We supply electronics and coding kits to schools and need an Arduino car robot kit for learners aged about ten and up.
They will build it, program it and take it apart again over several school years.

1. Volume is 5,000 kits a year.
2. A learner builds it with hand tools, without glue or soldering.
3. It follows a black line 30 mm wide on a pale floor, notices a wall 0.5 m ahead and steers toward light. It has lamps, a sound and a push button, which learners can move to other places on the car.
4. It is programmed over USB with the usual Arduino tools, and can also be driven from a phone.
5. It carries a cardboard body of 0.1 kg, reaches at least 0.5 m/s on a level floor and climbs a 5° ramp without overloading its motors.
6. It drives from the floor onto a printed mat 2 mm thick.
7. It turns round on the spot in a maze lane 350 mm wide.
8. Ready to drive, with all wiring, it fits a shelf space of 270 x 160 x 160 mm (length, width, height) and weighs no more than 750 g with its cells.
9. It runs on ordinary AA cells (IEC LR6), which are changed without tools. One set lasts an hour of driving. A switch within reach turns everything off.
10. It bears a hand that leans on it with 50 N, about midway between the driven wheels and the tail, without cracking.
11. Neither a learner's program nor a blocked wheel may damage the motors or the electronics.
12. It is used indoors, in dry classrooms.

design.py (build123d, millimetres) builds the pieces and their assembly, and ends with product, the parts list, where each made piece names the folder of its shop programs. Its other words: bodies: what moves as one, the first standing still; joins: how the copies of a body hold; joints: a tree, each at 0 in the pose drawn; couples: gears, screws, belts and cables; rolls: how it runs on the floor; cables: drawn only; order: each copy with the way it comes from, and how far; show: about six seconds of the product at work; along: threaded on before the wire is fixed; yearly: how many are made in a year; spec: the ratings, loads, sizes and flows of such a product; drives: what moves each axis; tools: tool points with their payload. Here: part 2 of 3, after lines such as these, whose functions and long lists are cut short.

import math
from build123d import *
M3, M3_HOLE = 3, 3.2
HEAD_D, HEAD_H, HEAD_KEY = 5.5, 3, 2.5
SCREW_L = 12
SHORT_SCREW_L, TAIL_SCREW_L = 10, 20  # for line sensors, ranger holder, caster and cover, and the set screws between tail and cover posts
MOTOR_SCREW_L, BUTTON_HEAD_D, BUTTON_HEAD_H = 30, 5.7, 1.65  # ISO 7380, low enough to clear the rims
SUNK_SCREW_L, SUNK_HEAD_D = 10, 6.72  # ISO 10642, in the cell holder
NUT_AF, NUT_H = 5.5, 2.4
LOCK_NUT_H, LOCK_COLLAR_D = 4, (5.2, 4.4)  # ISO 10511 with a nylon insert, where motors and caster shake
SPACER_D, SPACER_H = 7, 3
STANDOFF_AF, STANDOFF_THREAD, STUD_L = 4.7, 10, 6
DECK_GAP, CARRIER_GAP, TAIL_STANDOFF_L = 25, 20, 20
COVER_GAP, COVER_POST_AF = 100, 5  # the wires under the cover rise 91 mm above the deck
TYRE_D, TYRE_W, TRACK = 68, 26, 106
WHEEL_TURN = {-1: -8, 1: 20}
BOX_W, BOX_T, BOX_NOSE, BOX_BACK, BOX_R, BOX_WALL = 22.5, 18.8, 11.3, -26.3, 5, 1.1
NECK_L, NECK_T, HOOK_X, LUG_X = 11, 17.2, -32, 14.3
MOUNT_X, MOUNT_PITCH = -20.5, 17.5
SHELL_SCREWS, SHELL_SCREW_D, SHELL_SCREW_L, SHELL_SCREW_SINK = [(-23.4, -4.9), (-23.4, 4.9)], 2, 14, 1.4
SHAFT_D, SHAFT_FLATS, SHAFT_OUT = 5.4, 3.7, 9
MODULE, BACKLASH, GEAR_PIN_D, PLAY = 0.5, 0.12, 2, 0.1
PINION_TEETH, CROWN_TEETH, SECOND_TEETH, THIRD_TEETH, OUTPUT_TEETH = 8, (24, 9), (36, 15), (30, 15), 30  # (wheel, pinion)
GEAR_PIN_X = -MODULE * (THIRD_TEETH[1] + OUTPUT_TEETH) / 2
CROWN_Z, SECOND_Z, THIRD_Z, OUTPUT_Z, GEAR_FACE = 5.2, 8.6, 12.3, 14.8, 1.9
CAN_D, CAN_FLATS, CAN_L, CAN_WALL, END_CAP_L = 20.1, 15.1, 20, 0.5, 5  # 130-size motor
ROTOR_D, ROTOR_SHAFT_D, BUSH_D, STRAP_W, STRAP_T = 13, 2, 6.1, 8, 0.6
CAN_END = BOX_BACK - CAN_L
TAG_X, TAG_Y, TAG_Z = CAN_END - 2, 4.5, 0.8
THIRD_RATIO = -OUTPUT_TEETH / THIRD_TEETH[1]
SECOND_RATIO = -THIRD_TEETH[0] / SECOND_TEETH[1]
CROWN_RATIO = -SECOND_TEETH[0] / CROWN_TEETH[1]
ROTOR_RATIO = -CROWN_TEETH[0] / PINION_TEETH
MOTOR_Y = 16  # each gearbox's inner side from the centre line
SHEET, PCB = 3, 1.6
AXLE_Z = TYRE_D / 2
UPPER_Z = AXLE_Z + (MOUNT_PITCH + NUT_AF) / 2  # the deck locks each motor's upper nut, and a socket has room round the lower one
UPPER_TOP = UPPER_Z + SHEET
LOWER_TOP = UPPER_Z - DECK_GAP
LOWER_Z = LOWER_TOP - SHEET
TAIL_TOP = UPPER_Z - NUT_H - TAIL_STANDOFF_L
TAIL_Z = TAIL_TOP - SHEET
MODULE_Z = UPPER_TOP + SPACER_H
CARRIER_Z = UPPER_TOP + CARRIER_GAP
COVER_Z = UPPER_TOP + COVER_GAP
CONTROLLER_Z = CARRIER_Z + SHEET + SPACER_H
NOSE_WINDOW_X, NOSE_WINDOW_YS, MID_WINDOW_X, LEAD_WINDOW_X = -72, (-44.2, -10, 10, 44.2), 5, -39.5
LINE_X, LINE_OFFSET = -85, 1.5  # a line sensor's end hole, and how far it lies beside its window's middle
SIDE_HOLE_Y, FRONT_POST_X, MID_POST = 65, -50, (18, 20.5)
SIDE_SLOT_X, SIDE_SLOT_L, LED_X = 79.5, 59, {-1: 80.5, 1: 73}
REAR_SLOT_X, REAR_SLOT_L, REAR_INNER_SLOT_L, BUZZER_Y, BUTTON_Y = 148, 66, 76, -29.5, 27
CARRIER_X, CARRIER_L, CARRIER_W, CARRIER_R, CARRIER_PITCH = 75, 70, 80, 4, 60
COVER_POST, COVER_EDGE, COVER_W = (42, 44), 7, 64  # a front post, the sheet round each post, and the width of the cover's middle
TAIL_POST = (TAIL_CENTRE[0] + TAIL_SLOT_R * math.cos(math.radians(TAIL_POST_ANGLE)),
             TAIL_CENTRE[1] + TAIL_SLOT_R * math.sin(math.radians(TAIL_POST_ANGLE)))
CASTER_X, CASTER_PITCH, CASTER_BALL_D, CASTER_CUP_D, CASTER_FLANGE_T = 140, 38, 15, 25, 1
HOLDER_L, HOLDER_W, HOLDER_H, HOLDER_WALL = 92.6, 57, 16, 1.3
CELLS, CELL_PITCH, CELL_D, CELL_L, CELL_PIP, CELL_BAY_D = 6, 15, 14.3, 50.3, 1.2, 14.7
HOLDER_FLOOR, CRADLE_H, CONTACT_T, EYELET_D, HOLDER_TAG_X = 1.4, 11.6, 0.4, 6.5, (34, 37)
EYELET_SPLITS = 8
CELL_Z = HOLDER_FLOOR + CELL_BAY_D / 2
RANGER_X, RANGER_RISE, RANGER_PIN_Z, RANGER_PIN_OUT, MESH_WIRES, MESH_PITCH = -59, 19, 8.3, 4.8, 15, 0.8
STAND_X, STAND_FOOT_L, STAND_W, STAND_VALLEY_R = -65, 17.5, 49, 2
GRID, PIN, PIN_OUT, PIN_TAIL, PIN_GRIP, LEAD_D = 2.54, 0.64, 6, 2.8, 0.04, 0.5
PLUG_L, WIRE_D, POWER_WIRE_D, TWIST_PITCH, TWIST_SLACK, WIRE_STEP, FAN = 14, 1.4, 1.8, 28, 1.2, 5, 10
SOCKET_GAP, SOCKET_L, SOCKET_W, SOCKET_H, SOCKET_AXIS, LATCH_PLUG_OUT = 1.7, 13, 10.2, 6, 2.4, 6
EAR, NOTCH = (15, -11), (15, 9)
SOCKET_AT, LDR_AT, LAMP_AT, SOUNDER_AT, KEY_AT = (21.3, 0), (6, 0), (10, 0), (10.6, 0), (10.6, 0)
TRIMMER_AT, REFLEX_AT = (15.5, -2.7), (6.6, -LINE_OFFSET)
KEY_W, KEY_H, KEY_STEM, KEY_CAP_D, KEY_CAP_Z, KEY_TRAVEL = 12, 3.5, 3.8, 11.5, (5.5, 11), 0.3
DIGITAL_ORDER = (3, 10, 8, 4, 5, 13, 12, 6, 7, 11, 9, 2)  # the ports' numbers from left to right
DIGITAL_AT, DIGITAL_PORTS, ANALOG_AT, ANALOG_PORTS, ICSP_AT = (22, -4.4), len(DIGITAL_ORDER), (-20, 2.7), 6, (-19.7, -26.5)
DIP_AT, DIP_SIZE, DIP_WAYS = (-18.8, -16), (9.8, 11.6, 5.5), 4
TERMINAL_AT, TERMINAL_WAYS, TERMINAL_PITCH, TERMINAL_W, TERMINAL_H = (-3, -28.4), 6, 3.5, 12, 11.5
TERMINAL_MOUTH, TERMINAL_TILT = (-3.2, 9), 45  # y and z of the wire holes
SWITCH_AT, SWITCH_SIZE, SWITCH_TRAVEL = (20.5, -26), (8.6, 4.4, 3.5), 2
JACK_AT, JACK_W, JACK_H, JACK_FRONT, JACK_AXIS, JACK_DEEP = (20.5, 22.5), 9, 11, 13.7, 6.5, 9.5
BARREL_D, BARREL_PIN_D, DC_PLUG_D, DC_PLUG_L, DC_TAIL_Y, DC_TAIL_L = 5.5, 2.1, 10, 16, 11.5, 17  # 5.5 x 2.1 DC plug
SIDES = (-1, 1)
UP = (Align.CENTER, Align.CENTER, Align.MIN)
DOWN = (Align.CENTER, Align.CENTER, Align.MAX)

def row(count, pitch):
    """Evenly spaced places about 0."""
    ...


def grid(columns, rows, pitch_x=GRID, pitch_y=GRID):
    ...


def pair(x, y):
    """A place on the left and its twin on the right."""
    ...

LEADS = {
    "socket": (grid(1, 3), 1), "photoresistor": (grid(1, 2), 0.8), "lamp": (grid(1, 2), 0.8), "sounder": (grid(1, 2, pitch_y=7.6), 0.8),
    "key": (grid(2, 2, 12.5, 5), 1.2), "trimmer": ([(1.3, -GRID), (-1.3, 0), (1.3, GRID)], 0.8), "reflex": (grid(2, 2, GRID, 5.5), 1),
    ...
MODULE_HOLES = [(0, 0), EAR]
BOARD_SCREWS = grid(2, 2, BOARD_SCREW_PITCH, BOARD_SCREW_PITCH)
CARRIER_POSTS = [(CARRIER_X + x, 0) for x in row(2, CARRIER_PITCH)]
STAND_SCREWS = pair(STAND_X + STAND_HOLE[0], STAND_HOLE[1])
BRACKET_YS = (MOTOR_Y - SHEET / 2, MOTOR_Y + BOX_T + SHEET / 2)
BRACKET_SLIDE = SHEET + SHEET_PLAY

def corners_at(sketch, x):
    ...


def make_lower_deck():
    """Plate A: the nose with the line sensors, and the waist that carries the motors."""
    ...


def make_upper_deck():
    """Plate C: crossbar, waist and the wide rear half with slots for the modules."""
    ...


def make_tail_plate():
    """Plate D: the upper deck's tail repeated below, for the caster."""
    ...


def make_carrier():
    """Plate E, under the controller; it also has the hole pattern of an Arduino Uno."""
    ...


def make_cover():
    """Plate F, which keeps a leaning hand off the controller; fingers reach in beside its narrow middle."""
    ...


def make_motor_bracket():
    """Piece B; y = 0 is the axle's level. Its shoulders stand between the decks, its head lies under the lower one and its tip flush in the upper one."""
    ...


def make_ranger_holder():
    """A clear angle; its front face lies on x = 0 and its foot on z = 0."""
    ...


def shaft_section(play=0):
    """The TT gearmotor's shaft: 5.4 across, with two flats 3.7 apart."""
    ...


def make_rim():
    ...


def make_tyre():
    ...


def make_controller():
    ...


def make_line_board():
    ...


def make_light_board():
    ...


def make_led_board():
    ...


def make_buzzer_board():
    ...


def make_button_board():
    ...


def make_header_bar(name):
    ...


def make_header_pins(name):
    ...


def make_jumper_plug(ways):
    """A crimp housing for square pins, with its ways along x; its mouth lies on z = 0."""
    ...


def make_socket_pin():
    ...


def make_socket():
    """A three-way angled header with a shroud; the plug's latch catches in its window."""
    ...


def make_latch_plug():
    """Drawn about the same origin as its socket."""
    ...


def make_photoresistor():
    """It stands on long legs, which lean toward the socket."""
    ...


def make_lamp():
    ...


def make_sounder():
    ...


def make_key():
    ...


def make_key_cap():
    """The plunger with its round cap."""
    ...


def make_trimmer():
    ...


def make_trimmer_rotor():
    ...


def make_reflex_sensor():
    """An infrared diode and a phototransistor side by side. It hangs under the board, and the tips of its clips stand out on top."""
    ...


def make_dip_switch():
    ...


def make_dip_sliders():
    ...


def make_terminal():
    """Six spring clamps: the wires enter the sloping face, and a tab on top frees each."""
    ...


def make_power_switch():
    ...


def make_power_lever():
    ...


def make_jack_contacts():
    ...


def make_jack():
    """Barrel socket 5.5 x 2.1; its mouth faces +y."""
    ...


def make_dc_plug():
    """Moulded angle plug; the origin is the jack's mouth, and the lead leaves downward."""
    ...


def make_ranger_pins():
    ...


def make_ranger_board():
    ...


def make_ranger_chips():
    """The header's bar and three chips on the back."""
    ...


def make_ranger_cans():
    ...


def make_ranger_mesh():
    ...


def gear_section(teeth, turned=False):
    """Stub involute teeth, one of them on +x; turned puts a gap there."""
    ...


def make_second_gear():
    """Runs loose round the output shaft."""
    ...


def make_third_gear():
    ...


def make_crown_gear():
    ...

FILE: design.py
def make_output_shaft():
    with BuildPart() as shaft:
        extrude(Plane.XY.offset(-SHAFT_OUT) * shaft_section(), amount=BOX_T + 2 * SHAFT_OUT)
        chamfer(shaft.faces().filter_by(Axis.Z).edges(), 0.3)
        Cylinder(SHAFT_D / 2, BOX_T + 0.8, align=UP)
        extrude(Plane.XY.offset(OUTPUT_Z) * gear_section(OUTPUT_TEETH, turned=True), amount=BOX_T - BOX_WALL - PLAY - OUTPUT_Z)
    return shaft.part


def make_gear_pin():
    with BuildPart() as pin:
        with Locations((GEAR_PIN_X, 0, BOX_WALL / 2)):
            Cylinder(GEAR_PIN_D / 2, BOX_T - BOX_WALL, align=UP)
    return pin.part


def motor_axis(x):
    """A plane across the motor's shaft, with z along it."""
    return Plane((x, 0, BOX_T / 2), x_dir=(0, 1, 0), z_dir=(1, 0, 0))


def can_section(grow=0):
    with BuildSketch(mode=Mode.PRIVATE) as section:
        Circle(CAN_D / 2 + grow)
        Rectangle(2 * CAN_D, CAN_FLATS + 2 * grow, mode=Mode.INTERSECT)
    return section.sketch


def make_shell_screws():
    with BuildPart() as screws:
        with Locations(*[(x, y, BOX_T - SHELL_SCREW_SINK) for x, y in SHELL_SCREWS]):
            Cylinder(SHELL_SCREW_D / 2, SHELL_SCREW_L, align=DOWN)
            Cylinder(1.6, 1.2, align=UP)
            with Locations((0, 0, 1.2)), PolarLocations(0, 2, angular_range=180):
                Box(2, 0.4, 0.8, align=DOWN, mode=Mode.SUBTRACT)
    return screws.part


def gearbox_shell(keep):
    length, middle = BOX_NOSE - BOX_BACK, (BOX_NOSE + BOX_BACK) / 2
    with BuildPart() as shell:
        with BuildSketch() as outline:
            with Locations((middle, 0)):
                Rectangle(length, BOX_W)
            fillet(corners_at(outline, BOX_NOSE), BOX_R)
        extrude(amount=BOX_T)
        with BuildSketch(Plane.XY.offset(BOX_WALL)):
            offset(outline.sketch, -BOX_WALL)
            with Locations(*pair(MOUNT_X, MOUNT_PITCH / 2), *SHELL_SCREWS):
                Circle(2.3, mode=Mode.SUBTRACT)
            with Locations(*pair(BOX_BACK, BOX_W / 2)):
                Rectangle(2 * (MOUNT_X - BOX_BACK), BOX_W - 2 * SHELL_SCREWS[1][1], mode=Mode.SUBTRACT)
        extrude(amount=BOX_T - 2 * BOX_WALL, mode=Mode.SUBTRACT)
        with BuildSketch(motor_axis(BOX_BACK)):  # the neck that cradles the motor
            add(can_section((NECK_T - CAN_FLATS) / 2))
            add(can_section(), mode=Mode.SUBTRACT)
        extrude(amount=-NECK_L)
        with Locations(*[(HOOK_X, 0, BOX_T / 2 + z) for z in row(2, NECK_T + 0.8)]):
            Box(2, 4, 0.8)
        with Locations((LUG_X, 0, BOX_T / 2)):
            Cylinder(2.7, 3)
            Box(LUG_X - BOX_NOSE, 5.4, 3, align=(Align.MAX, Align.CENTER, Align.CENTER))
            Cylinder(M3 / 2 + 0.05, 3, mode=Mode.SUBTRACT)
        Cylinder(4, SECOND_Z - PLAY, align=UP)  # long bearing of the output shaft
        with Locations((0, 0, BOX_T)):
            Cylinder(4.5, 0.8, align=UP)
        with Locations((GEAR_PIN_X, 0, -2)):
            Cylinder(2, CROWN_Z + 2 - PLAY, align=UP)  # peg outside, the crown gear's seat inside
        Cylinder((SHAFT_D + PLAY) / 2, 3 * BOX_T, mode=Mode.SUBTRACT)
        add(make_gear_pin(), mode=Mode.SUBTRACT)
        with Locations(*pair(MOUNT_X, MOUNT_PITCH / 2)):
            Cylinder(M3_HOLE / 2, BOX_T, align=UP, mode=Mode.SUBTRACT)
        with Locations(*[(x, y, BOX_T) for x, y in SHELL_SCREWS]):
            CounterBoreHole(SHELL_SCREW_D / 2, 1.7, SHELL_SCREW_SINK, SHELL_SCREW_SINK + SHELL_SCREW_L + 1)
        with Locations(motor_axis(BOX_BACK).location):
            Cylinder(BUSH_D / 2, 2, align=UP, mode=Mode.SUBTRACT)
        split(bisect_by=Plane.XY.offset(BOX_T / 2), keep=keep)
    return shell.part


def make_inner_shell():
    return gearbox_shell(Keep.BOTTOM)


def make_outer_shell():
    return gearbox_shell(Keep.TOP)


def make_motor_can():
    with BuildPart() as can:
        extrude(motor_axis(BOX_BACK) * can_section(), amount=-CAN_L)
        extrude(motor_axis(BOX_BACK - CAN_WALL) * can_section(-CAN_WALL), amount=-CAN_L, mode=Mode.SUBTRACT)
        with Locations(motor_axis(BOX_BACK).location):
            Cylinder(BUSH_D / 2, 1.6, align=UP)
            Cylinder((ROTOR_SHAFT_D + PLAY) / 2, 4, mode=Mode.SUBTRACT)
    return can.part


def make_motor_magnets():
    with BuildPart() as magnets:
        with BuildSketch(motor_axis(BOX_BACK - 3)):
            add(can_section(-CAN_WALL))
            Circle(ROTOR_D / 2 + 0.3, mode=Mode.SUBTRACT)
            Rectangle(ROTOR_D / 2, CAN_D, mode=Mode.SUBTRACT)
        extrude(amount=-12)
    return magnets.part


def make_motor_brush():
    """Two leaves that bear on the commutator and end outside as solder tags."""
    with BuildPart() as brush:
        with BuildSketch(motor_axis(TAG_X)):
            Polygon((1.75, 2), (1.75, -2), (TAG_Y - 0.15, -5.5), (TAG_Y - 0.15, TAG_Z - BOX_T / 2), (TAG_Y + 0.15, TAG_Z - BOX_T / 2), (TAG_Y + 0.15, -5.4), (2.05, -1.9), (2.05, 2), align=None)
        extrude(amount=0.9, both=True)
        mirror(about=Plane.XZ)
    return brush.part


def make_motor_cap():
    with BuildPart() as cap:
        extrude(motor_axis(CAN_END) * can_section(), amount=-END_CAP_L)
        extrude(motor_axis(CAN_END) * can_section(-1.2), amount=1.2 - END_CAP_L, mode=Mode.SUBTRACT)
        with Locations(motor_axis(CAN_END - END_CAP_L).location):
            Cylinder(5, 1.2, align=DOWN)
            with Locations((0, 0, -0.6)):
                Cylinder((ROTOR_SHAFT_D + PLAY) / 2, 3, align=UP, mode=Mode.SUBTRACT)
        add(make_motor_brush(), mode=Mode.SUBTRACT)
    return cap.part


def make_motor_rotor():
    """Shaft, three wound poles and the commutator, along z from the can's front face."""
    with BuildPart() as rotor:
        with BuildSketch(Plane.XY.offset(-5)):
            Circle(ROTOR_D / 2)
            Circle(ROTOR_D / 2 - 1, mode=Mode.SUBTRACT)
            with PolarLocations(ROTOR_D / 2, 3, start_angle=60):
                Rectangle(4, 2, mode=Mode.SUBTRACT)
            with PolarLocations(ROTOR_D / 4 - 0.3, 3):
                Rectangle(ROTOR_D / 2 - 0.6, 2)
        extrude(amount=-8)
        with Locations((0, 0, -9)), PolarLocations(3.1, 3):
            Box(3, 5, 12)  # windings
        with Locations((0, 0, 10)):
            Cylinder(ROTOR_SHAFT_D / 2, 10.5 + CAN_L + END_CAP_L, align=DOWN)
        with Locations((0, 0, -CAN_WALL - PLAY)):
            Cylinder(1.75, CAN_L + END_CAP_L - 1.2 - CAN_WALL - 2 * PLAY, align=DOWN)
    return rotor.part


def make_motor_pinion():
    with BuildPart() as pinion:
        extrude(Plane.XY.offset(6) * gear_section(PINION_TEETH), amount=4)
        Cylinder(ROTOR_SHAFT_D / 2, 10, align=UP, mode=Mode.SUBTRACT)
    return pinion.part


def make_motor_strap():
    end, neck = CAN_END - END_CAP_L - 1.2, BOX_BACK - NECK_L
    inside = [(HOOK_X + 3, NECK_T / 2), (neck - 1, NECK_T / 2), (CAN_END, CAN_FLATS / 2), (end, CAN_FLATS / 2)]
    outside = [(x - STRAP_T * (x == end), z + STRAP_T) for x, z in inside]
    with BuildPart() as strap:
        with BuildSketch(Plane((0, 0, BOX_T / 2), x_dir=(1, 0, 0), z_dir=(0, -1, 0))):
            Polygon(*outside, *[(x, -z) for x, z in outside[::-1] + inside], *inside[::-1], align=None)
        extrude(amount=STRAP_W / 2, both=True)
        with Locations((HOOK_X, 0, BOX_T / 2)):
            Box(2, 4.2, BOX_T + 2, mode=Mode.SUBTRACT)
    return strap.part


# ---------------------------------------------------------------- bought caster, cells and fasteners

def make_caster_cup():
    """The flange lies on z = 0 and the ball looks down."""
    centre, cup, ball = CASTER_BALL_D / 2 - TAIL_Z, CASTER_CUP_D / 2, CASTER_BALL_D / 2
    with BuildPart() as housing:
        with BuildSketch():
            Circle(cup + 0.5)
            with Locations(*pair(0, CASTER_PITCH / 2)):
                Circle(4.5)
            make_hull()
            with Locations(*pair(0, CASTER_PITCH / 2)):
                Circle(M3_HOLE / 2 + 0.2, mode=Mode.SUBTRACT)
        extrude(amount=-CASTER_FLANGE_T)
        with BuildSketch(Plane.XZ) as section:
            Polygon((0, 0), (0, centre - 3.5), (ball + 0.8, centre - 3.5), (ball + 2, centre + 3), (cup, centre + 4), (cup, 0), align=None)
            fillet(section.vertices().filter_by(lambda v: v.X > 0 and v.Y < -1), 1.2)
        revolve(axis=Axis.Z)
        with Locations((0, 0, centre)):
            Sphere(ball + 0.05, mode=Mode.SUBTRACT)
    return housing.part


def make_caster_ball():
    with BuildPart() as ball:
        Sphere(CASTER_BALL_D / 2)
    return ball.part


def cell_places():
    """Each cell from its minus end, in the holder; every other one is turned round."""
    start = HOLDER_W / 2 - HOLDER_WALL - CONTACT_T - CELL_L
    return [Location((x, way * start, CELL_Z), (-90 * way, 0, 0)) for k, x in enumerate(row(CELLS, CELL_PITCH)) for way in [SIDES[k % 2 == 0]]]


def make_cell_holder():
    """The floor lies on z = 0 and the cells along y."""
    with BuildPart() as holder:
        Box(HOLDER_L, HOLDER_W, HOLDER_H, align=UP)
        fillet(holder.edges().filter_by(Axis.Z), 1)
        with Locations((0, 0, HOLDER_FLOOR)):
            Box(HOLDER_L - 2 * HOLDER_WALL, HOLDER_W - 2 * HOLDER_WALL, HOLDER_H, align=UP, mode=Mode.SUBTRACT)
        for y in row(2, HOLDER_W / 2):  # cradles that close past the cells' middle
            with BuildSketch(Plane.XZ.offset(y)):
                Rectangle(HOLDER_L - HOLDER_WALL, CRADLE_H, align=(Align.CENTER, Align.MIN))
                with Locations(*[(x, CELL_Z + 0.02) for x in row(CELLS, CELL_PITCH)]):
                    Circle(CELL_BAY_D / 2, mode=Mode.SUBTRACT)
            extrude(amount=3, both=True)
        with Locations(*grid(2, 1, CARRIER_PITCH)):
            Cylinder(SUNK_HEAD_D / 2 + 0.6, 2, align=UP)
            with Locations((0, 0, 2)):
                CounterSinkHole(M3_HOLE / 2, SUNK_HEAD_D / 2, 2, counter_sink_angle=90)
        with Locations(*cell_places()):
            Cylinder(EYELET_D / 4, HOLDER_W / 4, align=DOWN, mode=Mode.SUBTRACT)
    return holder.part


def make_cell_contacts():
    """For each cell a conical spring, riveted through the wall by an eyelet, and a plate for its pip."""
    room = HOLDER_W - 2 * HOLDER_WALL - 2 * CONTACT_T - CELL_L
    with BuildPart() as contact:
        with BuildSketch(Plane.XZ):
            Polygon((4, -room), (4.4, -room), (2.4, 0), (2, 0), align=None)  # the coil's envelope
        revolve(axis=Axis.Z)
        with Locations((0, 0, -room - CONTACT_T), (0, 0, CELL_L)):
            Cylinder(4.5, CONTACT_T, align=UP)
        with Locations((0, 0, -room - CONTACT_T - HOLDER_WALL)):
            Cylinder(EYELET_D / 2, 0.3, align=DOWN)
            with PolarLocations(EYELET_D / 2, EYELET_SPLITS):
                Box(EYELET_D / 2 - 0.6, 0.4, 0.3, align=DOWN, mode=Mode.SUBTRACT)
            Cylinder(EYELET_D / 4, HOLDER_WALL, align=UP)
            Cylinder(EYELET_D / 4 - 0.3, 2 * HOLDER_WALL, mode=Mode.SUBTRACT)
    with BuildPart() as contacts:
        with Locations(*cell_places()):
            add(contact.part)
        with Locations(*[(x, HOLDER_W / 2, 3) for x in HOLDER_TAG_X]):
            Box(2, 1.5, 0.4, align=(Align.CENTER, Align.MIN, Align.CENTER))
    return contacts.part


def make_cell():
    with BuildPart() as cell:
        Cylinder(CELL_D / 2, CELL_L - CELL_PIP, align=UP)
        chamfer(cell.edges().filter_by(GeomType.CIRCLE), 0.4)
        Cylinder(2.55, CELL_L, align=UP)
    return cell.part


def make_screw(length=SCREW_L):
    with BuildPart() as screw:
        Cylinder(HEAD_D / 2, HEAD_H, align=UP)
        chamfer(screw.edges().group_by(Axis.Z)[-1], 0.3)
        Cylinder(M3 / 2, length, align=DOWN)
        chamfer(screw.edges().group_by(Axis.Z)[0], 0.35)
        with BuildSketch(Plane.XY.offset(HEAD_H)):
            RegularPolygon(HEAD_KEY / 2, 6, major_radius=False)
        extrude(amount=-1.65, mode=Mode.SUBTRACT)
    return screw.part


def make_motor_screw():
    with BuildPart() as screw:
        with BuildSketch(Plane.XZ):
            with BuildLine():
                Polyline((1.15, BUTTON_HEAD_H), (0, BUTTON_HEAD_H), (0, -MOTOR_SCREW_L), (M3 / 2, -MOTOR_SCREW_L), (M3 / 2, 0), (BUTTON_HEAD_D / 2, 0), (BUTTON_HEAD_D / 2, 0.25))
                RadiusArc((BUTTON_HEAD_D / 2, 0.25), (1.15, BUTTON_HEAD_H), -3.3)
            make_face()
        revolve(axis=Axis.Z)
        chamfer(screw.edges().group_by(Axis.Z)[0], 0.35)
        with BuildSketch(Plane.XY.offset(BUTTON_HEAD_H)):
            RegularPolygon(1, 6, major_radius=False)
        extrude(amount=-1.1, mode=Mode.SUBTRACT)
    return screw.part


def make_sunk_screw():
    with BuildPart() as screw:
        Cone(M3 / 2, SUNK_HEAD_D / 2, (SUNK_HEAD_D - M3) / 2, align=DOWN)
        Cylinder(M3 / 2, SUNK_SCREW_L, align=DOWN)
        with BuildSketch():
            RegularPolygon(1, 6, major_radius=False)
        extrude(amount=-1.2, mode=Mode.SUBTRACT)
    return screw.part


def make_set_screw():
    """Its key end lies on z = 0."""
    with BuildPart() as screw:
        Cylinder(M3 / 2, TAIL_SCREW_L, align=UP)
        chamfer(screw.edges().filter_by(GeomType.CIRCLE), 0.35)
        with BuildSketch():
            RegularPolygon(0.75, 6, major_radius=False)
        extrude(amount=2, mode=Mode.SUBTRACT)
    return screw.part


def hexagon(across_flats, length):
    """A chamfered hexagon with flats across y."""
    with BuildPart() as part:
        Cylinder(0.59 * across_flats, length, align=UP)
        chamfer(part.edges().filter_by(GeomType.CIRCLE), 0.08 * across_flats)
        with BuildSketch():
            RegularPolygon(across_flats / 2, 6, major_radius=False)
        extrude(amount=length, mode=Mode.INTERSECT)
    return part.part


def make_nut():
    with BuildPart() as nut:
        add(hexagon(NUT_AF, NUT_H))
        Hole(M3 / 2)
    return nut.part


def make_lock_nut():
    with BuildPart() as nut:
        add(hexagon(NUT_AF, NUT_H))
        with Locations((0, 0, NUT_H)):
            Cone(LOCK_COLLAR_D[0] / 2, LOCK_COLLAR_D[1] / 2, LOCK_NUT_H - NUT_H, align=UP)
        Hole(M3 / 2)
    return nut.part


def make_deck_standoff(length=DECK_GAP, across_flats=STANDOFF_AF):
    with BuildPart() as post:
        add(hexagon(across_flats, length))
        with Locations((0, 0, STANDOFF_THREAD), (0, 0, length)):
            Cylinder(M3 / 2, STANDOFF_THREAD, align=DOWN, mode=Mode.SUBTRACT)
    return post.part


def make_controller_standoff():
    with BuildPart() as post:
        add(hexagon(STANDOFF_AF, CARRIER_GAP))
        Cylinder(M3 / 2, CARRIER_GAP + STUD_L, align=UP)
        chamfer(post.edges().group_by(Axis.Z)[-1], 0.35)
        Cylinder(M3 / 2, STANDOFF_THREAD, align=UP, mode=Mode.SUBTRACT)
    return post.part


def make_spacer():
    with BuildPart() as spacer:
        Cylinder(SPACER_D / 2, SPACER_H, align=UP)
        chamfer(spacer.edges().filter_by(GeomType.CIRCLE), 0.2)
        Cylinder(M3_HOLE / 2, SPACER_H, align=UP, mode=Mode.SUBTRACT)
    return spacer.part


# ---------------------------------------------------------------- where things sit

TURNED_OVER = Rot(180, 0, 0)
LINE_MODULES = [Pos(LINE_X, y + LINE_OFFSET, LOWER_TOP) for y in NOSE_WINDOW_YS[1:3]]
LIGHT_MODULES = [Location((FRONT_POST_X, side * SIDE_HOLE_Y, MODULE_Z), -90 * side) for side in SIDES]
LED_MODULES = [Location((LED_X[side], side * SIDE_HOLE_Y, MODULE_Z), -90 * side) for side in SIDES]
BUZZER_MODULE, BUTTON_MODULE = (Location((REAR_SLOT_X, y, MODULE_Z), 180) for y in (BUZZER_Y, BUTTON_Y))
REAR_MODULES = [*LED_MODULES, BUZZER_MODULE, BUTTON_MODULE]
MODULES = [*LINE_MODULES, *LIGHT_MODULES, *REAR_MODULES]
CONTROLLER = Pos(CARRIER_X, 0, CONTROLLER_Z)
RANGER = Pos(RANGER_X, 0, UPPER_TOP + RANGER_RISE)
RANGER_PLUG = RANGER * Location((RANGER_PIN_OUT, 0, RANGER_PIN_Z + 2), -90)
HOLDER = Pos(CARRIER_X, 0, UPPER_Z) * TURNED_OVER
MOTORS = {side: Location((0, side * MOTOR_Y, AXLE_Z), (-90 * side, 0, 0)) for side in SIDES}
FRONT_POSTS, MID_POSTS, TAIL_POSTS = pair(FRONT_POST_X, SIDE_HOLE_Y), pair(*MID_POST), pair(*TAIL_POST)
DECK_POSTS = FRONT_POSTS + MID_POSTS
COVER_POSTS = pair(*COVER_POST) + TAIL_POSTS
CASTER_SCREWS = pair(CASTER_X, CASTER_PITCH / 2)


def on(board, at):
    """The place of a part on a board's upper face."""
    return board * Pos(*at, PCB)


def level(places, z):
    return [Pos(x, y, z) for x, y in places]


def holes_of(boards, holes):
    return [board * Pos(*hole) for board in boards for hole in holes]


def motor_screws(z):
    return [MOTORS[side] * Pos(x, y, z) for side in SIDES for x, y in pair(MOUNT_X, MOUNT_PITCH / 2)]


def geared(x, ratio):
    """A gear of each gearmotor, turned as far as its wheel asks."""
    return [MOTORS[side] * Location((x, 0, 0), ratio * WHEEL_TURN[side]) for side in SIDES]


def digital_port(number):
    return on(CONTROLLER, DIGITAL_AT) * Pos(0, row(DIGITAL_PORTS, GRID)[DIGITAL_ORDER.index(number)], GRID)


def analog_port(number):
    return on(CONTROLLER, ANALOG_AT) * Pos(0, -row(ANALOG_PORTS, GRID)[number], GRID) * Rot(0, 0, 180)


# Each module's port, in the order of MODULES; a port's pins are signal, 5 V and ground along its x
PORTS = [digital_port(3), digital_port(2), analog_port(1), analog_port(0), digital_port(9), digital_port(10), digital_port(8), digital_port(11)]
TRIGGER_PORT, ECHO_PORT = digital_port(13), digital_port(12) * Pos(-GRID, 0, 0)
LINE_HOLES, REAR_HOLES = holes_of(LINE_MODULES, MODULE_HOLES), holes_of(REAR_MODULES, MODULE_HOLES)
LIGHT_EARS, LIGHT_ENDS = holes_of(LIGHT_MODULES, [EAR]), holes_of(LIGHT_MODULES, [(0, 0)])
BOARD_HOLES = holes_of([CONTROLLER], BOARD_SCREWS)
SPACED_HOLES = LIGHT_EARS + REAR_HOLES + BOARD_HOLES  # board, spacer, plate and nut on one screw
ROTORS = [MOTORS[side] * motor_axis(BOX_BACK).location * Rot(0, 0, THIRD_RATIO * SECOND_RATIO * CROWN_RATIO * ROTOR_RATIO * WHEEL_TURN[side]) for side in SIDES]
JACK = on(CONTROLLER, JACK_AT)
DC_PLUG = JACK * Pos(0, JACK_FRONT, JACK_AXIS)

# ---------------------------------------------------------------- wiring

# The way that each lead takes, from its module, motor or holder to the controller
MODULE_ROUTES = [
    [(-34, -6, 30), (-38, -2, 47), (-37, -3, 56), (-25, 1, 63), (-1, 13, 59), (16, 21, 62), (37, 23, 72), (52, 25, 81), (60, 21, 86), (69, 18, 95),
     (83, 2, 108), (88, -8, 110), (94, -17, 102)],  # left line sensor
    [(-34, 9, 30), (-36, 1, 46), (-36, 2, 60), (-24, 3, 68), (-9, 3, 65), (6, 7, 60), (23, 14, 64), (35, 19, 72), (69, 27, 100), (89, 15, 103)],  # right line sensor
    [(-40, -9, 63), (-28, -3, 65), (-5, -3, 61), (15, -3, 60), (31, -12, 56), (47, -26, 58), (53, -40, 64), (59, -48, 83), (74, -29, 102),
     (70, -4, 107)],  # left light sensor
    [(-44, 11, 59), (-36, 4, 54), (-19, -12, 51), (-9, -23, 51), (0, -27, 52), (16, -28, 60), (25, -28, 66), (43, -22, 103), (48, -15, 112)],  # right light sensor
    [(82, -10, 55), (91, 7, 57), (102, 15, 61), (112, 19, 67), (123, 24, 82), (113, 18, 108), (100, 9, 104)],  # left LED
    [(67, 14, 57), (56, 17, 60), (44, 24, 61), (27, 7, 53), (44, -22, 53), (58, -33, 55), (69, -41, 63), (84, -57, 66), (97, -58, 69),
     (113, -55, 71), (129, -40, 90), (124, -29, 99), (100, -17, 100)],  # right LED
    [(95, -24, 56), (96, -10, 57), (127, -9, 59), (135, -14, 61), (145, -19, 62), (152, -20, 70), (138, -19, 101), (106, -14, 107)],  # buzzer
    [(94, 21, 55), (96, 9, 52), (134, 6, 58), (145, 2, 65), (148, -1, 80), (138, -3, 95), (110, 1, 109), (101, 4, 104)],  # button
]
RANGER_ROUTES = [
    [(-51, 2, 99), (-31, 1, 94), (-10, 14, 76), (9, 5, 63), (21, -5, 73), (40, -2, 110), (45, 10, 120), (72, 8, 125), (92, 1, 114)],  # ground
    [(-50, 0, 99), (-39, -2, 99), (-23, 4, 91), (-2, 0, 78), (10, -13, 76), (23, -20, 88), (38, -24, 105), (48, -15, 122), (59, -8, 131),
     (72, -1, 131)],  # echo
    [(-51, -3, 99), (-39, -7, 99), (-24, -8, 93), (-14, -13, 85), (-1, -24, 72), (20, -28, 76), (47, -31, 85), (59, -26, 100), (76, -13, 118),
     (88, -8, 114)],  # trigger
    [(-52, -5, 98), (-38, -10, 100), (-12, -9, 89), (2, -14, 80), (32, -25, 101), (55, -8, 137), (72, -2, 138)],  # 5 V
]
MOTOR_ROUTES = {
    -1: [(-33, -8, 36), (19, -13, 37), (30, -33, 37), (69, -37, 35), (108, -44, 31), (125, -49, 38), (130, -53, 50), (124, -56, 60), (104, -55, 65),
         (81, -55, 73), (67, -51, 80), (63, -42, 87)],
    1: [(-32, 9, 36), (-1, 2, 26), (13, 1, 25), (21, -6, 27), (25, -25, 31), (32, -35, 32), (70, -38, 31), (108, -40, 26), (129, -46, 33),
        (132, -49, 46), (97, -52, 73), (83, -45, 86)],
}
POWER_ROUTE = [(118, -45, 38), (127, -49, 46), (124, -42, 62), (115, -41, 73), (96, -42, 77), (81, -43, 70), (73, -39, 63), (47, -15, 59),
               (40, -6, 59), (40, 4, 60), (48, 15, 63), (64, 28, 66), (81, 28, 60), (91, 40, 55)]


def end(place, point, way):
    """A wire's end on a placed part, and the way in which it leaves there."""
    at = (place * Pos(*point)).position
    return at, ((place * Pos(Vector(*point) + Vector(*way))).position - at).normalized()


def lead(starts, route, stops, colours, d=WIRE_D, pitch=TWIST_PITCH):
    """Wires that are twisted together along a route, and fan out in the order of their contacts at both ends."""
    first, last = (sum((at for at, way in ends), Vector()) / len(ends) for ends in (starts, stops))
    path = Edge.make_spline([first, *map(Vector, route), last], [starts[0][1], -stops[0][1]], scale=False)
    count, total, across, facing = len(colours), path.length, starts[0][0] - first, stops[0][0] - last
    begin, length = FAN + across.length, total - 2 * FAN - across.length - facing.length
    steps, frames = round(length / WIRE_STEP), []
    for step in range(steps + 1):
        share = (begin + length * step / steps) / total
        along = path % share
        across = (across - along * across.dot(along)).normalized() if count > 1 else Vector()
        frames.append((step / steps, path @ share, along, across))
    odd = math.atan2(along.cross(across).dot(facing), across.dot(facing))
    twist = odd + math.tau * round(length / pitch - odd / math.tau)
    radius, wires = TWIST_SLACK * d / 2 / math.sin(math.pi / max(count, 2)), []
    for k, (start, stop, colour) in enumerate(zip(starts, stops, colours)):
        through = [start]
        for done, at, along, across in frames:
            turn = twist * done + math.pi / 2 + math.tau * (k - (count - 1) / 2) / count
            out = (across * math.cos(turn) + along.cross(across) * math.sin(turn)) * radius
            through.append((at + out, along + along.cross(out) * twist / length))
        through.append((stop[0], -stop[1]))
        wires.append({"d": d, "finish": f"{colour} pvc",
                      "through": [["chassis", [round(v, 2) for v in at], [round(v, 3) for v in way.normalized()]] for at, way in through]})
    return wires


def port_end(port, pin):
    return end(port, (pin * GRID, 0, PLUG_L), (0, 0, 1))


def terminal_end(way):
    place = on(CONTROLLER, TERMINAL_AT) * Location((row(TERMINAL_WAYS, TERMINAL_PITCH)[way], *TERMINAL_MOUTH), (TERMINAL_TILT, 0, 0))
    return end(place, (0, 0, -1), (0, 0, 1))


def cables():
    wires = []
    for module, port, route in zip(MODULES, PORTS, MODULE_ROUTES):
        contacts = [end(on(module, SOCKET_AT), (SOCKET_GAP + SOCKET_L + LATCH_PLUG_OUT, y, SOCKET_AXIS), (1, 0, 0)) for y in row(3, GRID)]
        wires += lead(contacts, route, [port_end(port, pin) for pin in (-1, 0, 1)], ("#e3c71e", "#a8283a", "black"))
    ranger_ends = [port_end(TRIGGER_PORT, 1), port_end(ECHO_PORT, 0), port_end(TRIGGER_PORT, -1), port_end(TRIGGER_PORT, 0)]
    for pin, route, stop, colour in zip(row(4, 1), RANGER_ROUTES, ranger_ends, ("black", "#c0303a", "#2446b0", "#e2603c")):
        wires += lead([port_end(RANGER_PLUG, pin)], route, [stop], [colour])
    for side, ways in ((-1, (1, 0)), (1, (5, 4))):
        tags = [end(MOTORS[side], (TAG_X, y, TAG_Z), (1, 0, -1)) for y in row(2, 2 * TAG_Y)]
        wires += lead(tags, MOTOR_ROUTES[side], [terminal_end(way) for way in ways], ("#8c2a26", "black"), pitch=8 * TWIST_PITCH)
    tags = [end(HOLDER, (x, HOLDER_W / 2 + 1.5, 3), (0, 1, 0)) for x in HOLDER_TAG_X]
    tails = [end(DC_PLUG, (x, DC_TAIL_Y, -DC_TAIL_L), (0, 0, -1)) for x in row(2, POWER_WIRE_D)]
    return wires + lead(tags, POWER_ROUTE, tails, ("black", "black"), POWER_WIRE_D, 12 * TWIST_PITCH)


if __name__ == "__main__":
    screw, short_screw, long_screw, sunk_screw = make_screw(), make_screw(SHORT_SCREW_L), make_motor_screw(), make_sunk_screw()
    nut, lock_nut, spacer = make_nut(), make_lock_nut(), make_spacer()
    under_plate = Pos(0, 0, -SHEET - NUT_H)

    def each(places, piece):
        return [place * piece for place in places]

    def fitted(boards, at, piece):
        return each([on(board, at) for board in boards], piece)

    assembly = Compound(children=[
        Pos(0, 0, LOWER_Z) * make_lower_deck(),  # Lower deck-1
        Pos(0, 0, UPPER_Z) * make_upper_deck(),  # Upper deck-1
        Pos(0, 0, TAIL_Z) * make_tail_plate(),  # Tail plate-1
        Pos(CARRIER_X, 0, CARRIER_Z) * make_carrier(),  # Controller plate-1
        Pos(0, 0, COVER_Z) * make_cover(),  # Cover plate-1
        *each([Location((MOUNT_X, side * y + SHEET / 2, AXLE_Z), (90, 0, 0)) for y in BRACKET_YS for side in SIDES], make_motor_bracket()),  # Motor bracket
        Pos(STAND_X, 0, UPPER_TOP) * make_ranger_holder(),  # Ranger holder-1
        *each([place * Pos(0, 0, TRACK / 2 - MOTOR_Y) for place in geared(0, 1)], make_rim()),  # Rim
        *each([Location((0, side * TRACK / 2, AXLE_Z), (90, 0, 0)) for side in SIDES], make_tyre()),  # Tyre

        *each(MOTORS.values(), make_inner_shell()),  # Gearbox inner shell
        *each(MOTORS.values(), make_outer_shell()),  # Gearbox outer shell
        *each(MOTORS.values(), make_shell_screws()),  # Gearbox screws
        *each(MOTORS.values(), make_gear_pin()),  # Gear pin
        *each(geared(0, 1), make_output_shaft()),  # Output shaft
        *each(geared(GEAR_PIN_X, THIRD_RATIO), make_third_gear()),  # Third gear
        *each(geared(0, THIRD_RATIO * SECOND_RATIO), make_second_gear()),  # Second gear
        *each(geared(GEAR_PIN_X, THIRD_RATIO * SECOND_RATIO * CROWN_RATIO), make_crown_gear()),  # Crown gear
        *each(ROTORS, make_motor_pinion()),  # Motor pinion
        *each(ROTORS, make_motor_rotor()),  # Motor rotor
        *each(MOTORS.values(), make_motor_can()),  # Motor can
        *each(MOTORS.values(), make_motor_magnets()),  # Motor magnets
        *each(MOTORS.values(), make_motor_cap()),  # Motor end cap
        *each(MOTORS.values(), make_motor_brush()),  # Motor brushes
        *each(MOTORS.values(), make_motor_strap()),  # Motor strap
        Pos(CASTER_X, 0, TAIL_Z) * make_caster_cup(),  # Caster cup-1
        Pos(CASTER_X, 0, CASTER_BALL_D / 2) * make_caster_ball(),  # Caster ball-1

        HOLDER * make_cell_holder(),  # Cell holder-1
        HOLDER * make_cell_contacts(),  # Cell contacts-1
        *each([HOLDER * place for place in cell_places()], make_cell()),  # Cell

        CONTROLLER * make_controller(),  # Controller board-1
        on(CONTROLLER, DIGITAL_AT) * make_header_bar("digital"),  # Digital header-1
        on(CONTROLLER, DIGITAL_AT) * make_header_pins("digital"),  # Digital header pins-1
        on(CONTROLLER, ANALOG_AT) * make_header_bar("analog"),  # Analog header-1
        on(CONTROLLER, ANALOG_AT) * make_header_pins("analog"),  # Analog header pins-1
        on(CONTROLLER, ICSP_AT) * make_header_bar("icsp"),  # Programming header-1
        on(CONTROLLER, ICSP_AT) * make_header_pins("icsp"),  # Programming header pins-1
        on(CONTROLLER, DIP_AT) * make_dip_switch(),  # DIP switch-1
        on(CONTROLLER, DIP_AT) * make_dip_sliders(),  # DIP sliders-1
        on(CONTROLLER, TERMINAL_AT) * make_terminal(),  # Motor terminal-1
        on(CONTROLLER, SWITCH_AT) * make_power_switch(),  # Power switch-1
        on(CONTROLLER, SWITCH_AT) * make_power_lever(),  # Power switch lever-1
        JACK * make_jack(),  # Power jack-1
        JACK * make_jack_contacts(),  # Power jack contacts-1
        DC_PLUG * make_dc_plug(),  # Power plug-1
        *each([*PORTS, TRIGGER_PORT], make_jumper_plug(3)),  # Port plug
        ECHO_PORT * make_jumper_plug(1),  # Echo plug-1

        *each(LINE_MODULES, make_line_board()),  # Line sensor board
        *each(LIGHT_MODULES, make_light_board()),  # Light sensor board
        *each(LED_MODULES, make_led_board()),  # LED board
        BUZZER_MODULE * make_buzzer_board(),  # Buzzer board-1

        BUTTON_MODULE * make_button_board(),  # Button board-1
        *fitted(MODULES, SOCKET_AT, make_socket()),  # Module socket
        *each([on(module, SOCKET_AT) * Pos(*at) for module in MODULES for at in LEADS["socket"][0]], make_socket_pin()),  # Socket pin
        *fitted(MODULES, SOCKET_AT, make_latch_plug()),  # Latch plug
        *fitted(LINE_MODULES, TRIMMER_AT, make_trimmer()),  # Trimmer
        *fitted(LINE_MODULES, TRIMMER_AT, make_trimmer_rotor()),  # Trimmer rotor
        *each([module * Pos(*REFLEX_AT) * TURNED_OVER for module in LINE_MODULES], make_reflex_sensor()),  # Reflex sensor
        *fitted(LIGHT_MODULES, LDR_AT, make_photoresistor()),  # Photoresistor
        *fitted(LED_MODULES, LAMP_AT, make_lamp()),  # LED
        on(BUZZER_MODULE, SOUNDER_AT) * make_sounder(),  # Buzzer-1
        on(BUTTON_MODULE, KEY_AT) * make_key(),  # Button switch-1
        on(BUTTON_MODULE, KEY_AT) * make_key_cap(),  # Button cap-1

        RANGER * make_ranger_board(),  # Ranger board-1
        RANGER * make_ranger_cans(),  # Ranger transducers-1
        RANGER * make_ranger_mesh(),  # Ranger mesh-1
        RANGER * make_ranger_chips(),  # Ranger chips-1
        RANGER * make_ranger_pins(),  # Ranger pins-1
        RANGER_PLUG * make_jumper_plug(4),  # Ranger plug-1

        *each(level(DECK_POSTS, LOWER_TOP), make_deck_standoff()),  # Deck standoff
        *each(level(CARRIER_POSTS, UPPER_TOP), make_controller_standoff()),  # Controller standoff
        *each(level(TAIL_POSTS, TAIL_TOP), make_deck_standoff(TAIL_STANDOFF_L)),  # Tail standoff
        *each(level(COVER_POSTS, UPPER_TOP), make_deck_standoff(COVER_GAP, COVER_POST_AF)),  # Cover post
        *each([place * TURNED_OVER for place in level(DECK_POSTS, LOWER_Z) + level(TAIL_POSTS, TAIL_Z)], screw),  # Foot screw
        *each([hole * Pos(0, 0, PCB) for hole in LIGHT_ENDS] + level(MID_POSTS, MODULE_Z), screw),  # Deck screw
        *each(level(DECK_POSTS, UPPER_TOP), spacer),  # Deck spacer
        *each(level(TAIL_POSTS, UPPER_TOP + STANDOFF_THREAD - 1 - TAIL_SCREW_L), make_set_screw()),  # Tail screw
        *each([place * TURNED_OVER for place in level(pair(*COVER_POST), UPPER_Z)] + level(COVER_POSTS, COVER_Z + SHEET), short_screw),  # Cover screw
        *each(level(TAIL_POSTS, UPPER_Z - NUT_H), nut),  # Tail nut
        *each([hole * Pos(0, 0, PCB) for hole in SPACED_HOLES], screw),  # Board screw
        *each([hole * Pos(0, 0, -SPACER_H) for hole in SPACED_HOLES], spacer),  # Board spacer
        *each([hole * Pos(0, 0, -SPACER_H) * under_plate for hole in SPACED_HOLES], nut),  # Board nut
        *each([hole * Pos(0, 0, PCB) for hole in LINE_HOLES], short_screw),  # Line sensor screw
        *each([hole * under_plate for hole in LINE_HOLES], nut),  # Line sensor nut
        *each(level(STAND_SCREWS, UPPER_TOP + SHEET), short_screw),  # Ranger holder screw
        *each(level(STAND_SCREWS, UPPER_Z - NUT_H), nut),  # Ranger holder nut
        *each([place * TURNED_OVER for place in level(CASTER_SCREWS, TAIL_Z - CASTER_FLANGE_T)], short_screw),  # Caster screw
        *each(level(CASTER_SCREWS, TAIL_TOP), lock_nut),  # Caster nut
        *each(level(CARRIER_POSTS, CARRIER_Z + SHEET), nut),  # Controller plate nut
        *each([HOLDER * place for place in level(grid(2, 1, CARRIER_PITCH), 2)], sunk_screw),  # Cell holder screw
        *each(motor_screws(BOX_T + SHEET), long_screw),  # Motor screw
        *each([place * TURNED_OVER for place in motor_screws(-SHEET)], lock_nut),  # Motor nut
    ])


# ---------------------------------------------------------------- the product

def names(piece, *numbers):
    return [f"{piece}-{n}" for n in numbers]


def put(copies, way, travel=20):
    return {"put": copies, "from": list(way), "travel": travel}


def made(folder, material, finish):
    return {"folder": folder, "material": material, "finish": finish}


def unit(name, *parts):
    """The parts of one bought unit: (piece, material, finish, grams)."""
    return {piece: {"bought": name, "material": material, "finish": finish, "grams": grams} for piece, material, finish, grams in parts}


def standoff(length, stud, grams):
    ends = [(False, 0, STANDOFF_THREAD), (True, length, length + stud) if stud else (False, length, length - STANDOFF_THREAD)]
    threads = [{"male": male, "d": M3, "pitch": 0.5, "from": [0, 0, a], "to": [0, 0, b]} for male, a, b in ends]
    return {"bought": f"brass standoff M3 x {length}, {'male' if stud else 'female'}-female, {STANDOFF_AF} across flats", "material": "brass", "finish": "brass", "grams": grams, "threads": threads}


ABOVE, BELOW, AHEAD, BEHIND = (0, 0, 1), (0, 0, -1), (-1, 0, 0), (1, 0, 0)
ORANGE = "translucent #f26a10 plastic"
WHEELS = [(1, -1, "left"), (2, 1, "right")]
GEARMOTOR = unit(
    "TT gear motor 1:48, 3-6 V, 200 rpm, 1 A stalled, gearbox with a shaft on both sides",
    ("Gearbox inner shell", "ABS", "yellow plastic", 3.2), ("Gearbox outer shell", "ABS", "yellow plastic", 2.9), ("Gearbox screws", "steel", "zinc steel", 0.8),
    ("Gear pin", "steel", "steel", 0.4), ("Output shaft", "acetal (POM)", "white plastic", 1.6), ("Third gear", "acetal (POM)", "white plastic", 0.6),
    ("Second gear", "acetal (POM)", "white plastic", 0.7), ("Crown gear", "acetal (POM)", "white plastic", 0.4), ("Motor pinion", "acetal (POM)", "white plastic", 0.05),
    ("Motor rotor", "steel and copper", "copper", 5.5), ("Motor can", "steel", "zinc steel", 5.9), ("Motor magnets", "ferrite", "dark grey", 5.2),
    ("Motor end cap", "PA6", "light grey plastic", 0.8), ("Motor brushes", "phosphor bronze", "bronze", 0.1), ("Motor strap", "PC", "clear", 0.4))
RANGER_UNIT = unit(
    "HC-SR04 ultrasonic ranger, 5 V, 15 mA",
    ("Ranger board", "FR4", "#1f3a68 plastic", 2.8), ("Ranger transducers", "aluminium", "aluminium", 4.6), ("Ranger mesh", "steel", "black paint", 0.2),
    ("Ranger chips", "epoxy", "black plastic", 0.6), ("Ranger pins", "brass", "nickel", 0.2))
MODULE_BOARDS = [*names("Line sensor board", 1, 2), *names("Light sensor board", 1, 2), *names("LED board", 1, 2), "Buzzer board-1", "Button board-1"]
MODULE_TOPS = [*[[f"Trimmer-{n}", f"Trimmer rotor-{n}"] for n in (1, 2)], ["Photoresistor-1"], ["Photoresistor-2"], ["LED-1"], ["LED-2"], ["Buzzer-1"], ["Button switch-1", "Button cap-1"]]
CONTROLLER_TOPS = [["Digital header pins-1", "Digital header-1"], ["Analog header pins-1", "Analog header-1"], ["Programming header pins-1", "Programming header-1"],
                   ["DIP switch-1", "DIP sliders-1"], ["Motor terminal-1"], ["Power switch-1", "Power switch lever-1"], ["Power jack contacts-1", "Power jack-1"]]


def socket_pins(n):
    return names("Socket pin", 3 * n - 2, 3 * n - 1, 3 * n)


def module_group(n):
    steps = [{"put": [MODULE_BOARDS[n - 1]]}, put([f"Module socket-{n}", *socket_pins(n)], ABOVE), put(MODULE_TOPS[n - 1], ABOVE)]
    return {"group": f"module {n}", "steps": steps + [put([f"Reflex sensor-{n}"], BELOW)] * (n <= len(LINE_MODULES))}


def bolted(kind, *numbers):
    return [put(names(f"{kind} screw", *numbers), ABOVE), put(names(f"{kind} nut", *numbers), BELOW, 10)]


def latched(*numbers):
    return [put([f"Latch plug-{n}"], end(MODULES[n - 1], (0, 0, 0), (1, 0, 0))[1], 12) for n in numbers]


def motor_steps(n, side):
    """The inner bracket hangs in its slot by its shoulders; the screws carry the motor on the outer one, which seats in its notch."""
    outside, screws = (0, side, 0), (2 * n - 1, 2 * n)
    drive = [{"put": [f"{piece}-{n}" for piece in GEARMOTOR]}, put([f"Motor bracket-{n + 2}"], outside), put(names("Motor screw", *screws), outside, 35)]
    return [{"put": [f"Motor bracket-{n}"], "path": [[0, -side * BRACKET_SLIDE, 0], [0, 0, -40]]},
            {"group": f"drive {n}", "steps": drive}, put([f"@drive {n}"], outside, 45), put(names("Motor nut", *screws), (0, -side, 0), 7)]


def posts(*numbers):
    return [put(names("Deck standoff", *numbers), ABOVE), put(names("Foot screw", *numbers), BELOW)]


def drive_train(n, side, name):
    """The hinges and tooth meshes from one wheel back to its rotor."""
    def hinge(part, x, axis=(0, -1, 0)):
        return {"name": f"{name} {part}", "type": "hinge", "on": "chassis", "moves": f"{name} {part}", "at": [x, side * (MOTOR_Y + BOX_T / 2), AXLE_Z], "axis": list(axis)}

    def mesh(part, after, ratio, *pieces):
        return {"follows": f"{name} {part}", "drive": f"{name} {after}", "ratio": ratio, "between": [f"{piece}-{n}" for piece in pieces]}

    joints = [hinge("wheel", 0), hinge("third gear", GEAR_PIN_X), hinge("second gear", 0), hinge("crown gear", GEAR_PIN_X), hinge("rotor", BOX_BACK, (-side, 0, 0))]
    couples = [mesh("third gear", "wheel", THIRD_RATIO, "Third gear", "Output shaft"), mesh("second gear", "third gear", SECOND_RATIO, "Second gear", "Third gear"),
               mesh("crown gear", "second gear", CROWN_RATIO, "Crown gear", "Second gear"), mesh("rotor", "crown gear", ROTOR_RATIO, "Motor pinion", "Crown gear")]
    return joints, couples


product = {
    "name": "Code&Drive two-wheel robot car",
    "yearly": 5000,
    "pieces": {
        "Lower deck": made("lower_deck", "acrylic", ORANGE),
        "Upper deck": made("upper_deck", "acrylic", ORANGE),
        "Tail plate": made("tail_plate", "acrylic", ORANGE),
        "Controller plate": made("controller_plate", "acrylic", ORANGE),
        "Cover plate": made("cover_plate", "acrylic", "clear"),
        "Motor bracket": made("motor_bracket", "acrylic", ORANGE),
        "Ranger holder": made("ranger_holder", "acrylic", "clear"),
        "Rim": made("rim", "ABS", "black plastic"),
        "Tyre": made("tyre", "rubber NR", "black rubber"),
        "Controller board": made("controller_board", "FR4", "#14568f plastic"),
        "Line sensor board": made("line_sensor_board", "FR4", "white plastic"),
        "Light sensor board": made("light_sensor_board", "FR4", "white plastic"),
        "LED board": made("led_board", "FR4", "white plastic"),
        "Buzzer board": made("buzzer_board", "FR4", "white plastic"),
        "Button board": made("button_board", "FR4", "white plastic"),
        **GEARMOTOR, **RANGER_UNIT,
        **unit("ball caster, 15 mm steel ball, two-hole flange, 20 mm high", ("Caster cup", "steel", "zinc steel", 21), ("Caster ball", "bearing steel", "chrome", 13.8)),
        **unit("battery holder 6 x AA, flat, 9 V", ("Cell holder", "PP", "black plastic", 14), ("Cell contacts", "spring steel", "nickel", 4)),
        "Cell": {"bought": "CELL AA", "grams": 23},
        **unit("pin header 3x12, 2.54 mm pitch", ("Digital header", "PBT", "black plastic", 0.7), ("Digital header pins", "brass", "gold", 1.4)),
        **unit("pin header 3x6, 2.54 mm pitch", ("Analog header", "PBT", "black plastic", 0.35), ("Analog header pins", "brass", "nickel", 0.7)),
        **unit("pin header 2x3, 2.54 mm pitch", ("Programming header", "PBT", "black plastic", 0.12), ("Programming header pins", "brass", "nickel", 0.24)),
        **unit("DIP switch, 4 ways, 24 V 25 mA", ("DIP switch", "PBT", "#1c5a96 plastic", 0.8), ("DIP sliders", "acetal (POM)", "white plastic", 0.04)),
        **unit("spring terminal block, 6 poles, 3.5 mm pitch, 250 V 8 A", ("Motor terminal", "PA6", "#9a9a9e plastic", 4)),
        **unit("slide switch SPDT, 8.6 x 4.4, 30 V 0.5 A", ("Power switch", "steel", "zinc steel", 0.3), ("Power switch lever", "acetal (POM)", "black plastic", 0.04)),
        **unit("DC barrel socket 5.5 x 2.1, 24 V 2.5 A", ("Power jack", "PBT", "black plastic", 1.2), ("Power jack contacts", "brass", "nickel", 0.4)),
        **unit("DC angle plug 5.5 x 2.1 on a twin lead, 24 V 3 A", ("Power plug", "PVC", "black plastic", 3.5)),
        **unit("crimp plug, 3 ways, 2.54 mm pitch", ("Port plug", "PA6", "black plastic", 0.4)),
        **unit("crimp plug, 1 way, 2.54 mm pitch", ("Echo plug", "PA6", "black plastic", 0.13)),
        **unit("crimp plug, 4 ways, 2.54 mm pitch", ("Ranger plug", "PA6", "black plastic", 0.5)),
        **unit("latching crimp plug, 3 ways, 2.54 mm pitch", ("Latch plug", "PA6", "black plastic", 0.5)),
        **unit("shrouded angled header, 3 ways, 2.54 mm pitch", ("Module socket", "PBT", "black plastic", 0.7), ("Socket pin", "brass", "gold", 0.05)),
        **unit("trimmer 3362P, 10k", ("Trimmer", "PBT", "#2348a8 plastic", 0.4), ("Trimmer rotor", "PA6", "light grey plastic", 0.02)),
        **unit("reflective infrared sensor TCRT5000", ("Reflex sensor", "PC", "black plastic", 0.4)),
        **unit("photoresistor GL5528, 10k at 10 lux", ("Photoresistor", "ceramic", "#b9a39c paint", 0.15)),
        **unit("LED 5 mm, clear lens, 20 mA", ("LED", "epoxy", "clear", 0.3)),  # the left one shines red and the right one green
        **unit("magnetic buzzer 12 x 9, 5 V 30 mA", ("Buzzer", "PBT", "black plastic", 1.6)),
        **unit("tactile switch 12 x 12 with a round cap, 2.6 N", ("Button switch", "PA6", "black plastic", 0.85), ("Button cap", "ABS", "#3b74c4 plastic", 0.6)),
        "Deck standoff": standoff(DECK_GAP, 0, 2.9),
        "Tail standoff": standoff(TAIL_STANDOFF_L, 0, 2.2),
        "Cover post": {**standoff(COVER_GAP, 0, 5.5), "bought": f"aluminium standoff M3 x {COVER_GAP}, female-female, {COVER_POST_AF} across flats",
                       "material": "aluminium", "finish": "aluminium"},
        "Controller standoff": standoff(CARRIER_GAP, STUD_L, 3),
        **{f"{kind} screw": {"bought": f"ISO4762 M3x{SCREW_L}", "finish": "zinc steel"} for kind in ("Foot", "Deck", "Board")},
        **{f"{kind} screw": {"bought": f"ISO4762 M3x{SHORT_SCREW_L}", "finish": "zinc steel"} for kind in ("Line sensor", "Ranger holder", "Caster", "Cover")},
        "Tail screw": {"bought": f"set screw M3 x {TAIL_SCREW_L}, hexagon socket", "material": "steel", "finish": "zinc steel", "grams": 0.9,
                       "threads": [{"male": True, "d": M3, "pitch": 0.5, "from": [0, 0, 0], "to": [0, 0, TAIL_SCREW_L]}]},
        "Motor screw": {"bought": f"ISO7380 M3x{MOTOR_SCREW_L}", "finish": "zinc steel"},
        "Cell holder screw": {"bought": f"ISO10642 M3x{SUNK_SCREW_L}", "finish": "zinc steel"},
        **{f"{kind} nut": {"bought": "ISO4032 M3", "finish": "zinc steel"} for kind in ("Board", "Line sensor", "Ranger holder", "Controller plate", "Tail")},
        **{f"{kind} nut": {"bought": "ISO10511 M3", "finish": "zinc steel"} for kind in ("Motor", "Caster")},
        **unit(f"nylon spacer M3 x {SPACER_H}, outside {SPACER_D}", *[(f"{kind} spacer", "PA6", "natural white nylon", 0.1) for kind in ("Deck", "Board")]),
    },
    "bodies": {
        "chassis": ["Lower deck-1"],
        **{f"{name} {part}": [f"{piece}-{n}" for piece in pieces] for n, side, name in WHEELS for part, pieces in (
            ("wheel", ("Output shaft", "Rim", "Tyre")), ("third gear", ("Third gear",)), ("second gear", ("Second gear",)),
            ("crown gear", ("Crown gear",)), ("rotor", ("Motor rotor", "Motor pinion")))},
        "caster": ["Caster ball-1"],
        "button": ["Button cap-1"],
        "power switch": ["Power switch lever-1"],
    },
    "joins": [
        *[[f"Rim-{n}", f"Output shaft-{n}", "press"] for n in (1, 2)],
        *[[f"Tyre-{n}", f"Rim-{n}", "press"] for n in (1, 2)],  # stretched over the lips, and held by its beads' tension
        ["Ranger transducers-1", "Ranger holder-1", "press"],  # each spring arm presses its can on the bed with about 4 N; a finger pushes the ranger in
        *[[f"{kind} header-1", f"{kind} header pins-1", "press"] for kind in ("Digital", "Analog", "Programming")],
        ["Ranger plug-1", "Ranger pins-1", "press"],
        ["Power plug-1", "Power jack contacts-1", "press"],
        ["Echo plug-1", "Digital header pins-1", "press"],
        *[[f"Port plug-{n}", "Analog header pins-1" if n in (3, 4) else "Digital header pins-1", "press"] for n in range(1, len(PORTS) + 2)],
        *[[cell, "Cell holder-1", "snap"] for cell in names("Cell", *range(1, CELLS + 1))],
        *[[parts[0], "Controller board-1", "solder"] for parts in CONTROLLER_TOPS],
        *[[f"Reflex sensor-{n}", f"Line sensor board-{n}", "solder"] for n in (1, 2)],
        *[join for n, (board, parts) in enumerate(zip(MODULE_BOARDS, MODULE_TOPS), 1) for join in (
            [parts[0], board, "solder"], *[[pin, board, "solder"] for pin in socket_pins(n)], [f"Latch plug-{n}", f"Module socket-{n}", "snap"])],
    ],
    "joints": [
        *[joint for wheel in WHEELS for joint in drive_train(*wheel)[0]],
        # The ball rolls without end every way, on small balls inside its cup
        {"name": "caster", "type": "ball", "on": "chassis", "moves": "caster", "at": [CASTER_X, 0, CASTER_BALL_D / 2], "axis": [0, -1, 0], "range": [-180, 180]},
        {"name": "button", "type": "slide", "on": "chassis", "moves": "button", "at": list(on(BUTTON_MODULE, KEY_AT).position), "axis": list(BELOW), "range": [0, KEY_TRAVEL]},
        {"name": "power switch", "type": "slide", "on": "chassis", "moves": "power switch", "at": list(on(CONTROLLER, SWITCH_AT).position), "axis": list(AHEAD), "range": [0, SWITCH_TRAVEL]},
    ],
    "couples": [couple for wheel in WHEELS for couple in drive_train(*wheel)[1]],
    "drives": [{"joint": f"{name} wheel", "by": [f"Motor can-{n}", f"Motor rotor-{n}"], "rated": 0.02, "peak": 0.08, "speed": 1200} for n, side, name in WHEELS],
    "rolls": {"along": list(AHEAD), "wheels": [["left wheel", "Tyre-1"], ["right wheel", "Tyre-2"], ["caster.turn", "Caster ball-1"]]},
    "tools": [{"on": "Upper deck-1", "at": [MID_POST[0], 0, UPPER_TOP], "payload_kg": 0.1}],
    # Rails: 9 V, six AA cells, through the twin lead, the jack, a 2 A resettable fuse and a MOSFET; 1.7 A with both motors stalled at full duty.
    #        6 V, 2 A, from a step-down converter: the bridge, so that no program can give the motors more than their rating.
    #        5 V, 0.25 A, from the controller's regulator or from USB: processor, ports and ranger. 3.3 V, 40 mA: the HC-06 radio.
    # Left motor: motor B, D7 direction and D6 speed, terminal ways 1 and 2, red and black pair.
    # Right motor: motor A, D4 direction and D5 speed, terminal ways 5 and 6, red and black pair.
    # Each motor takes 0.2 A rolling and 1 A stalled, of the bridge's 1.2 A; a resettable fuse of its own opens from 0.7 A, when its wheel stays blocked.
    # Twisted leads, yellow signal, red 5 V, black ground: line sensors D3 and D2, light sensors A1 and A0, LEDs D9 and D10, buzzer D8, button D11.
    # Ranger: blue trigger D13, red echo D12, orange 5 V, black ground.
    # The slide switch is the stop: it works the MOSFET, which cuts the cells from motors and logic, and a second one, which cuts USB from the logic.
    # USB never feeds the motors.
    # There are no brakes, encoders or fans.
    "cables": cables(),
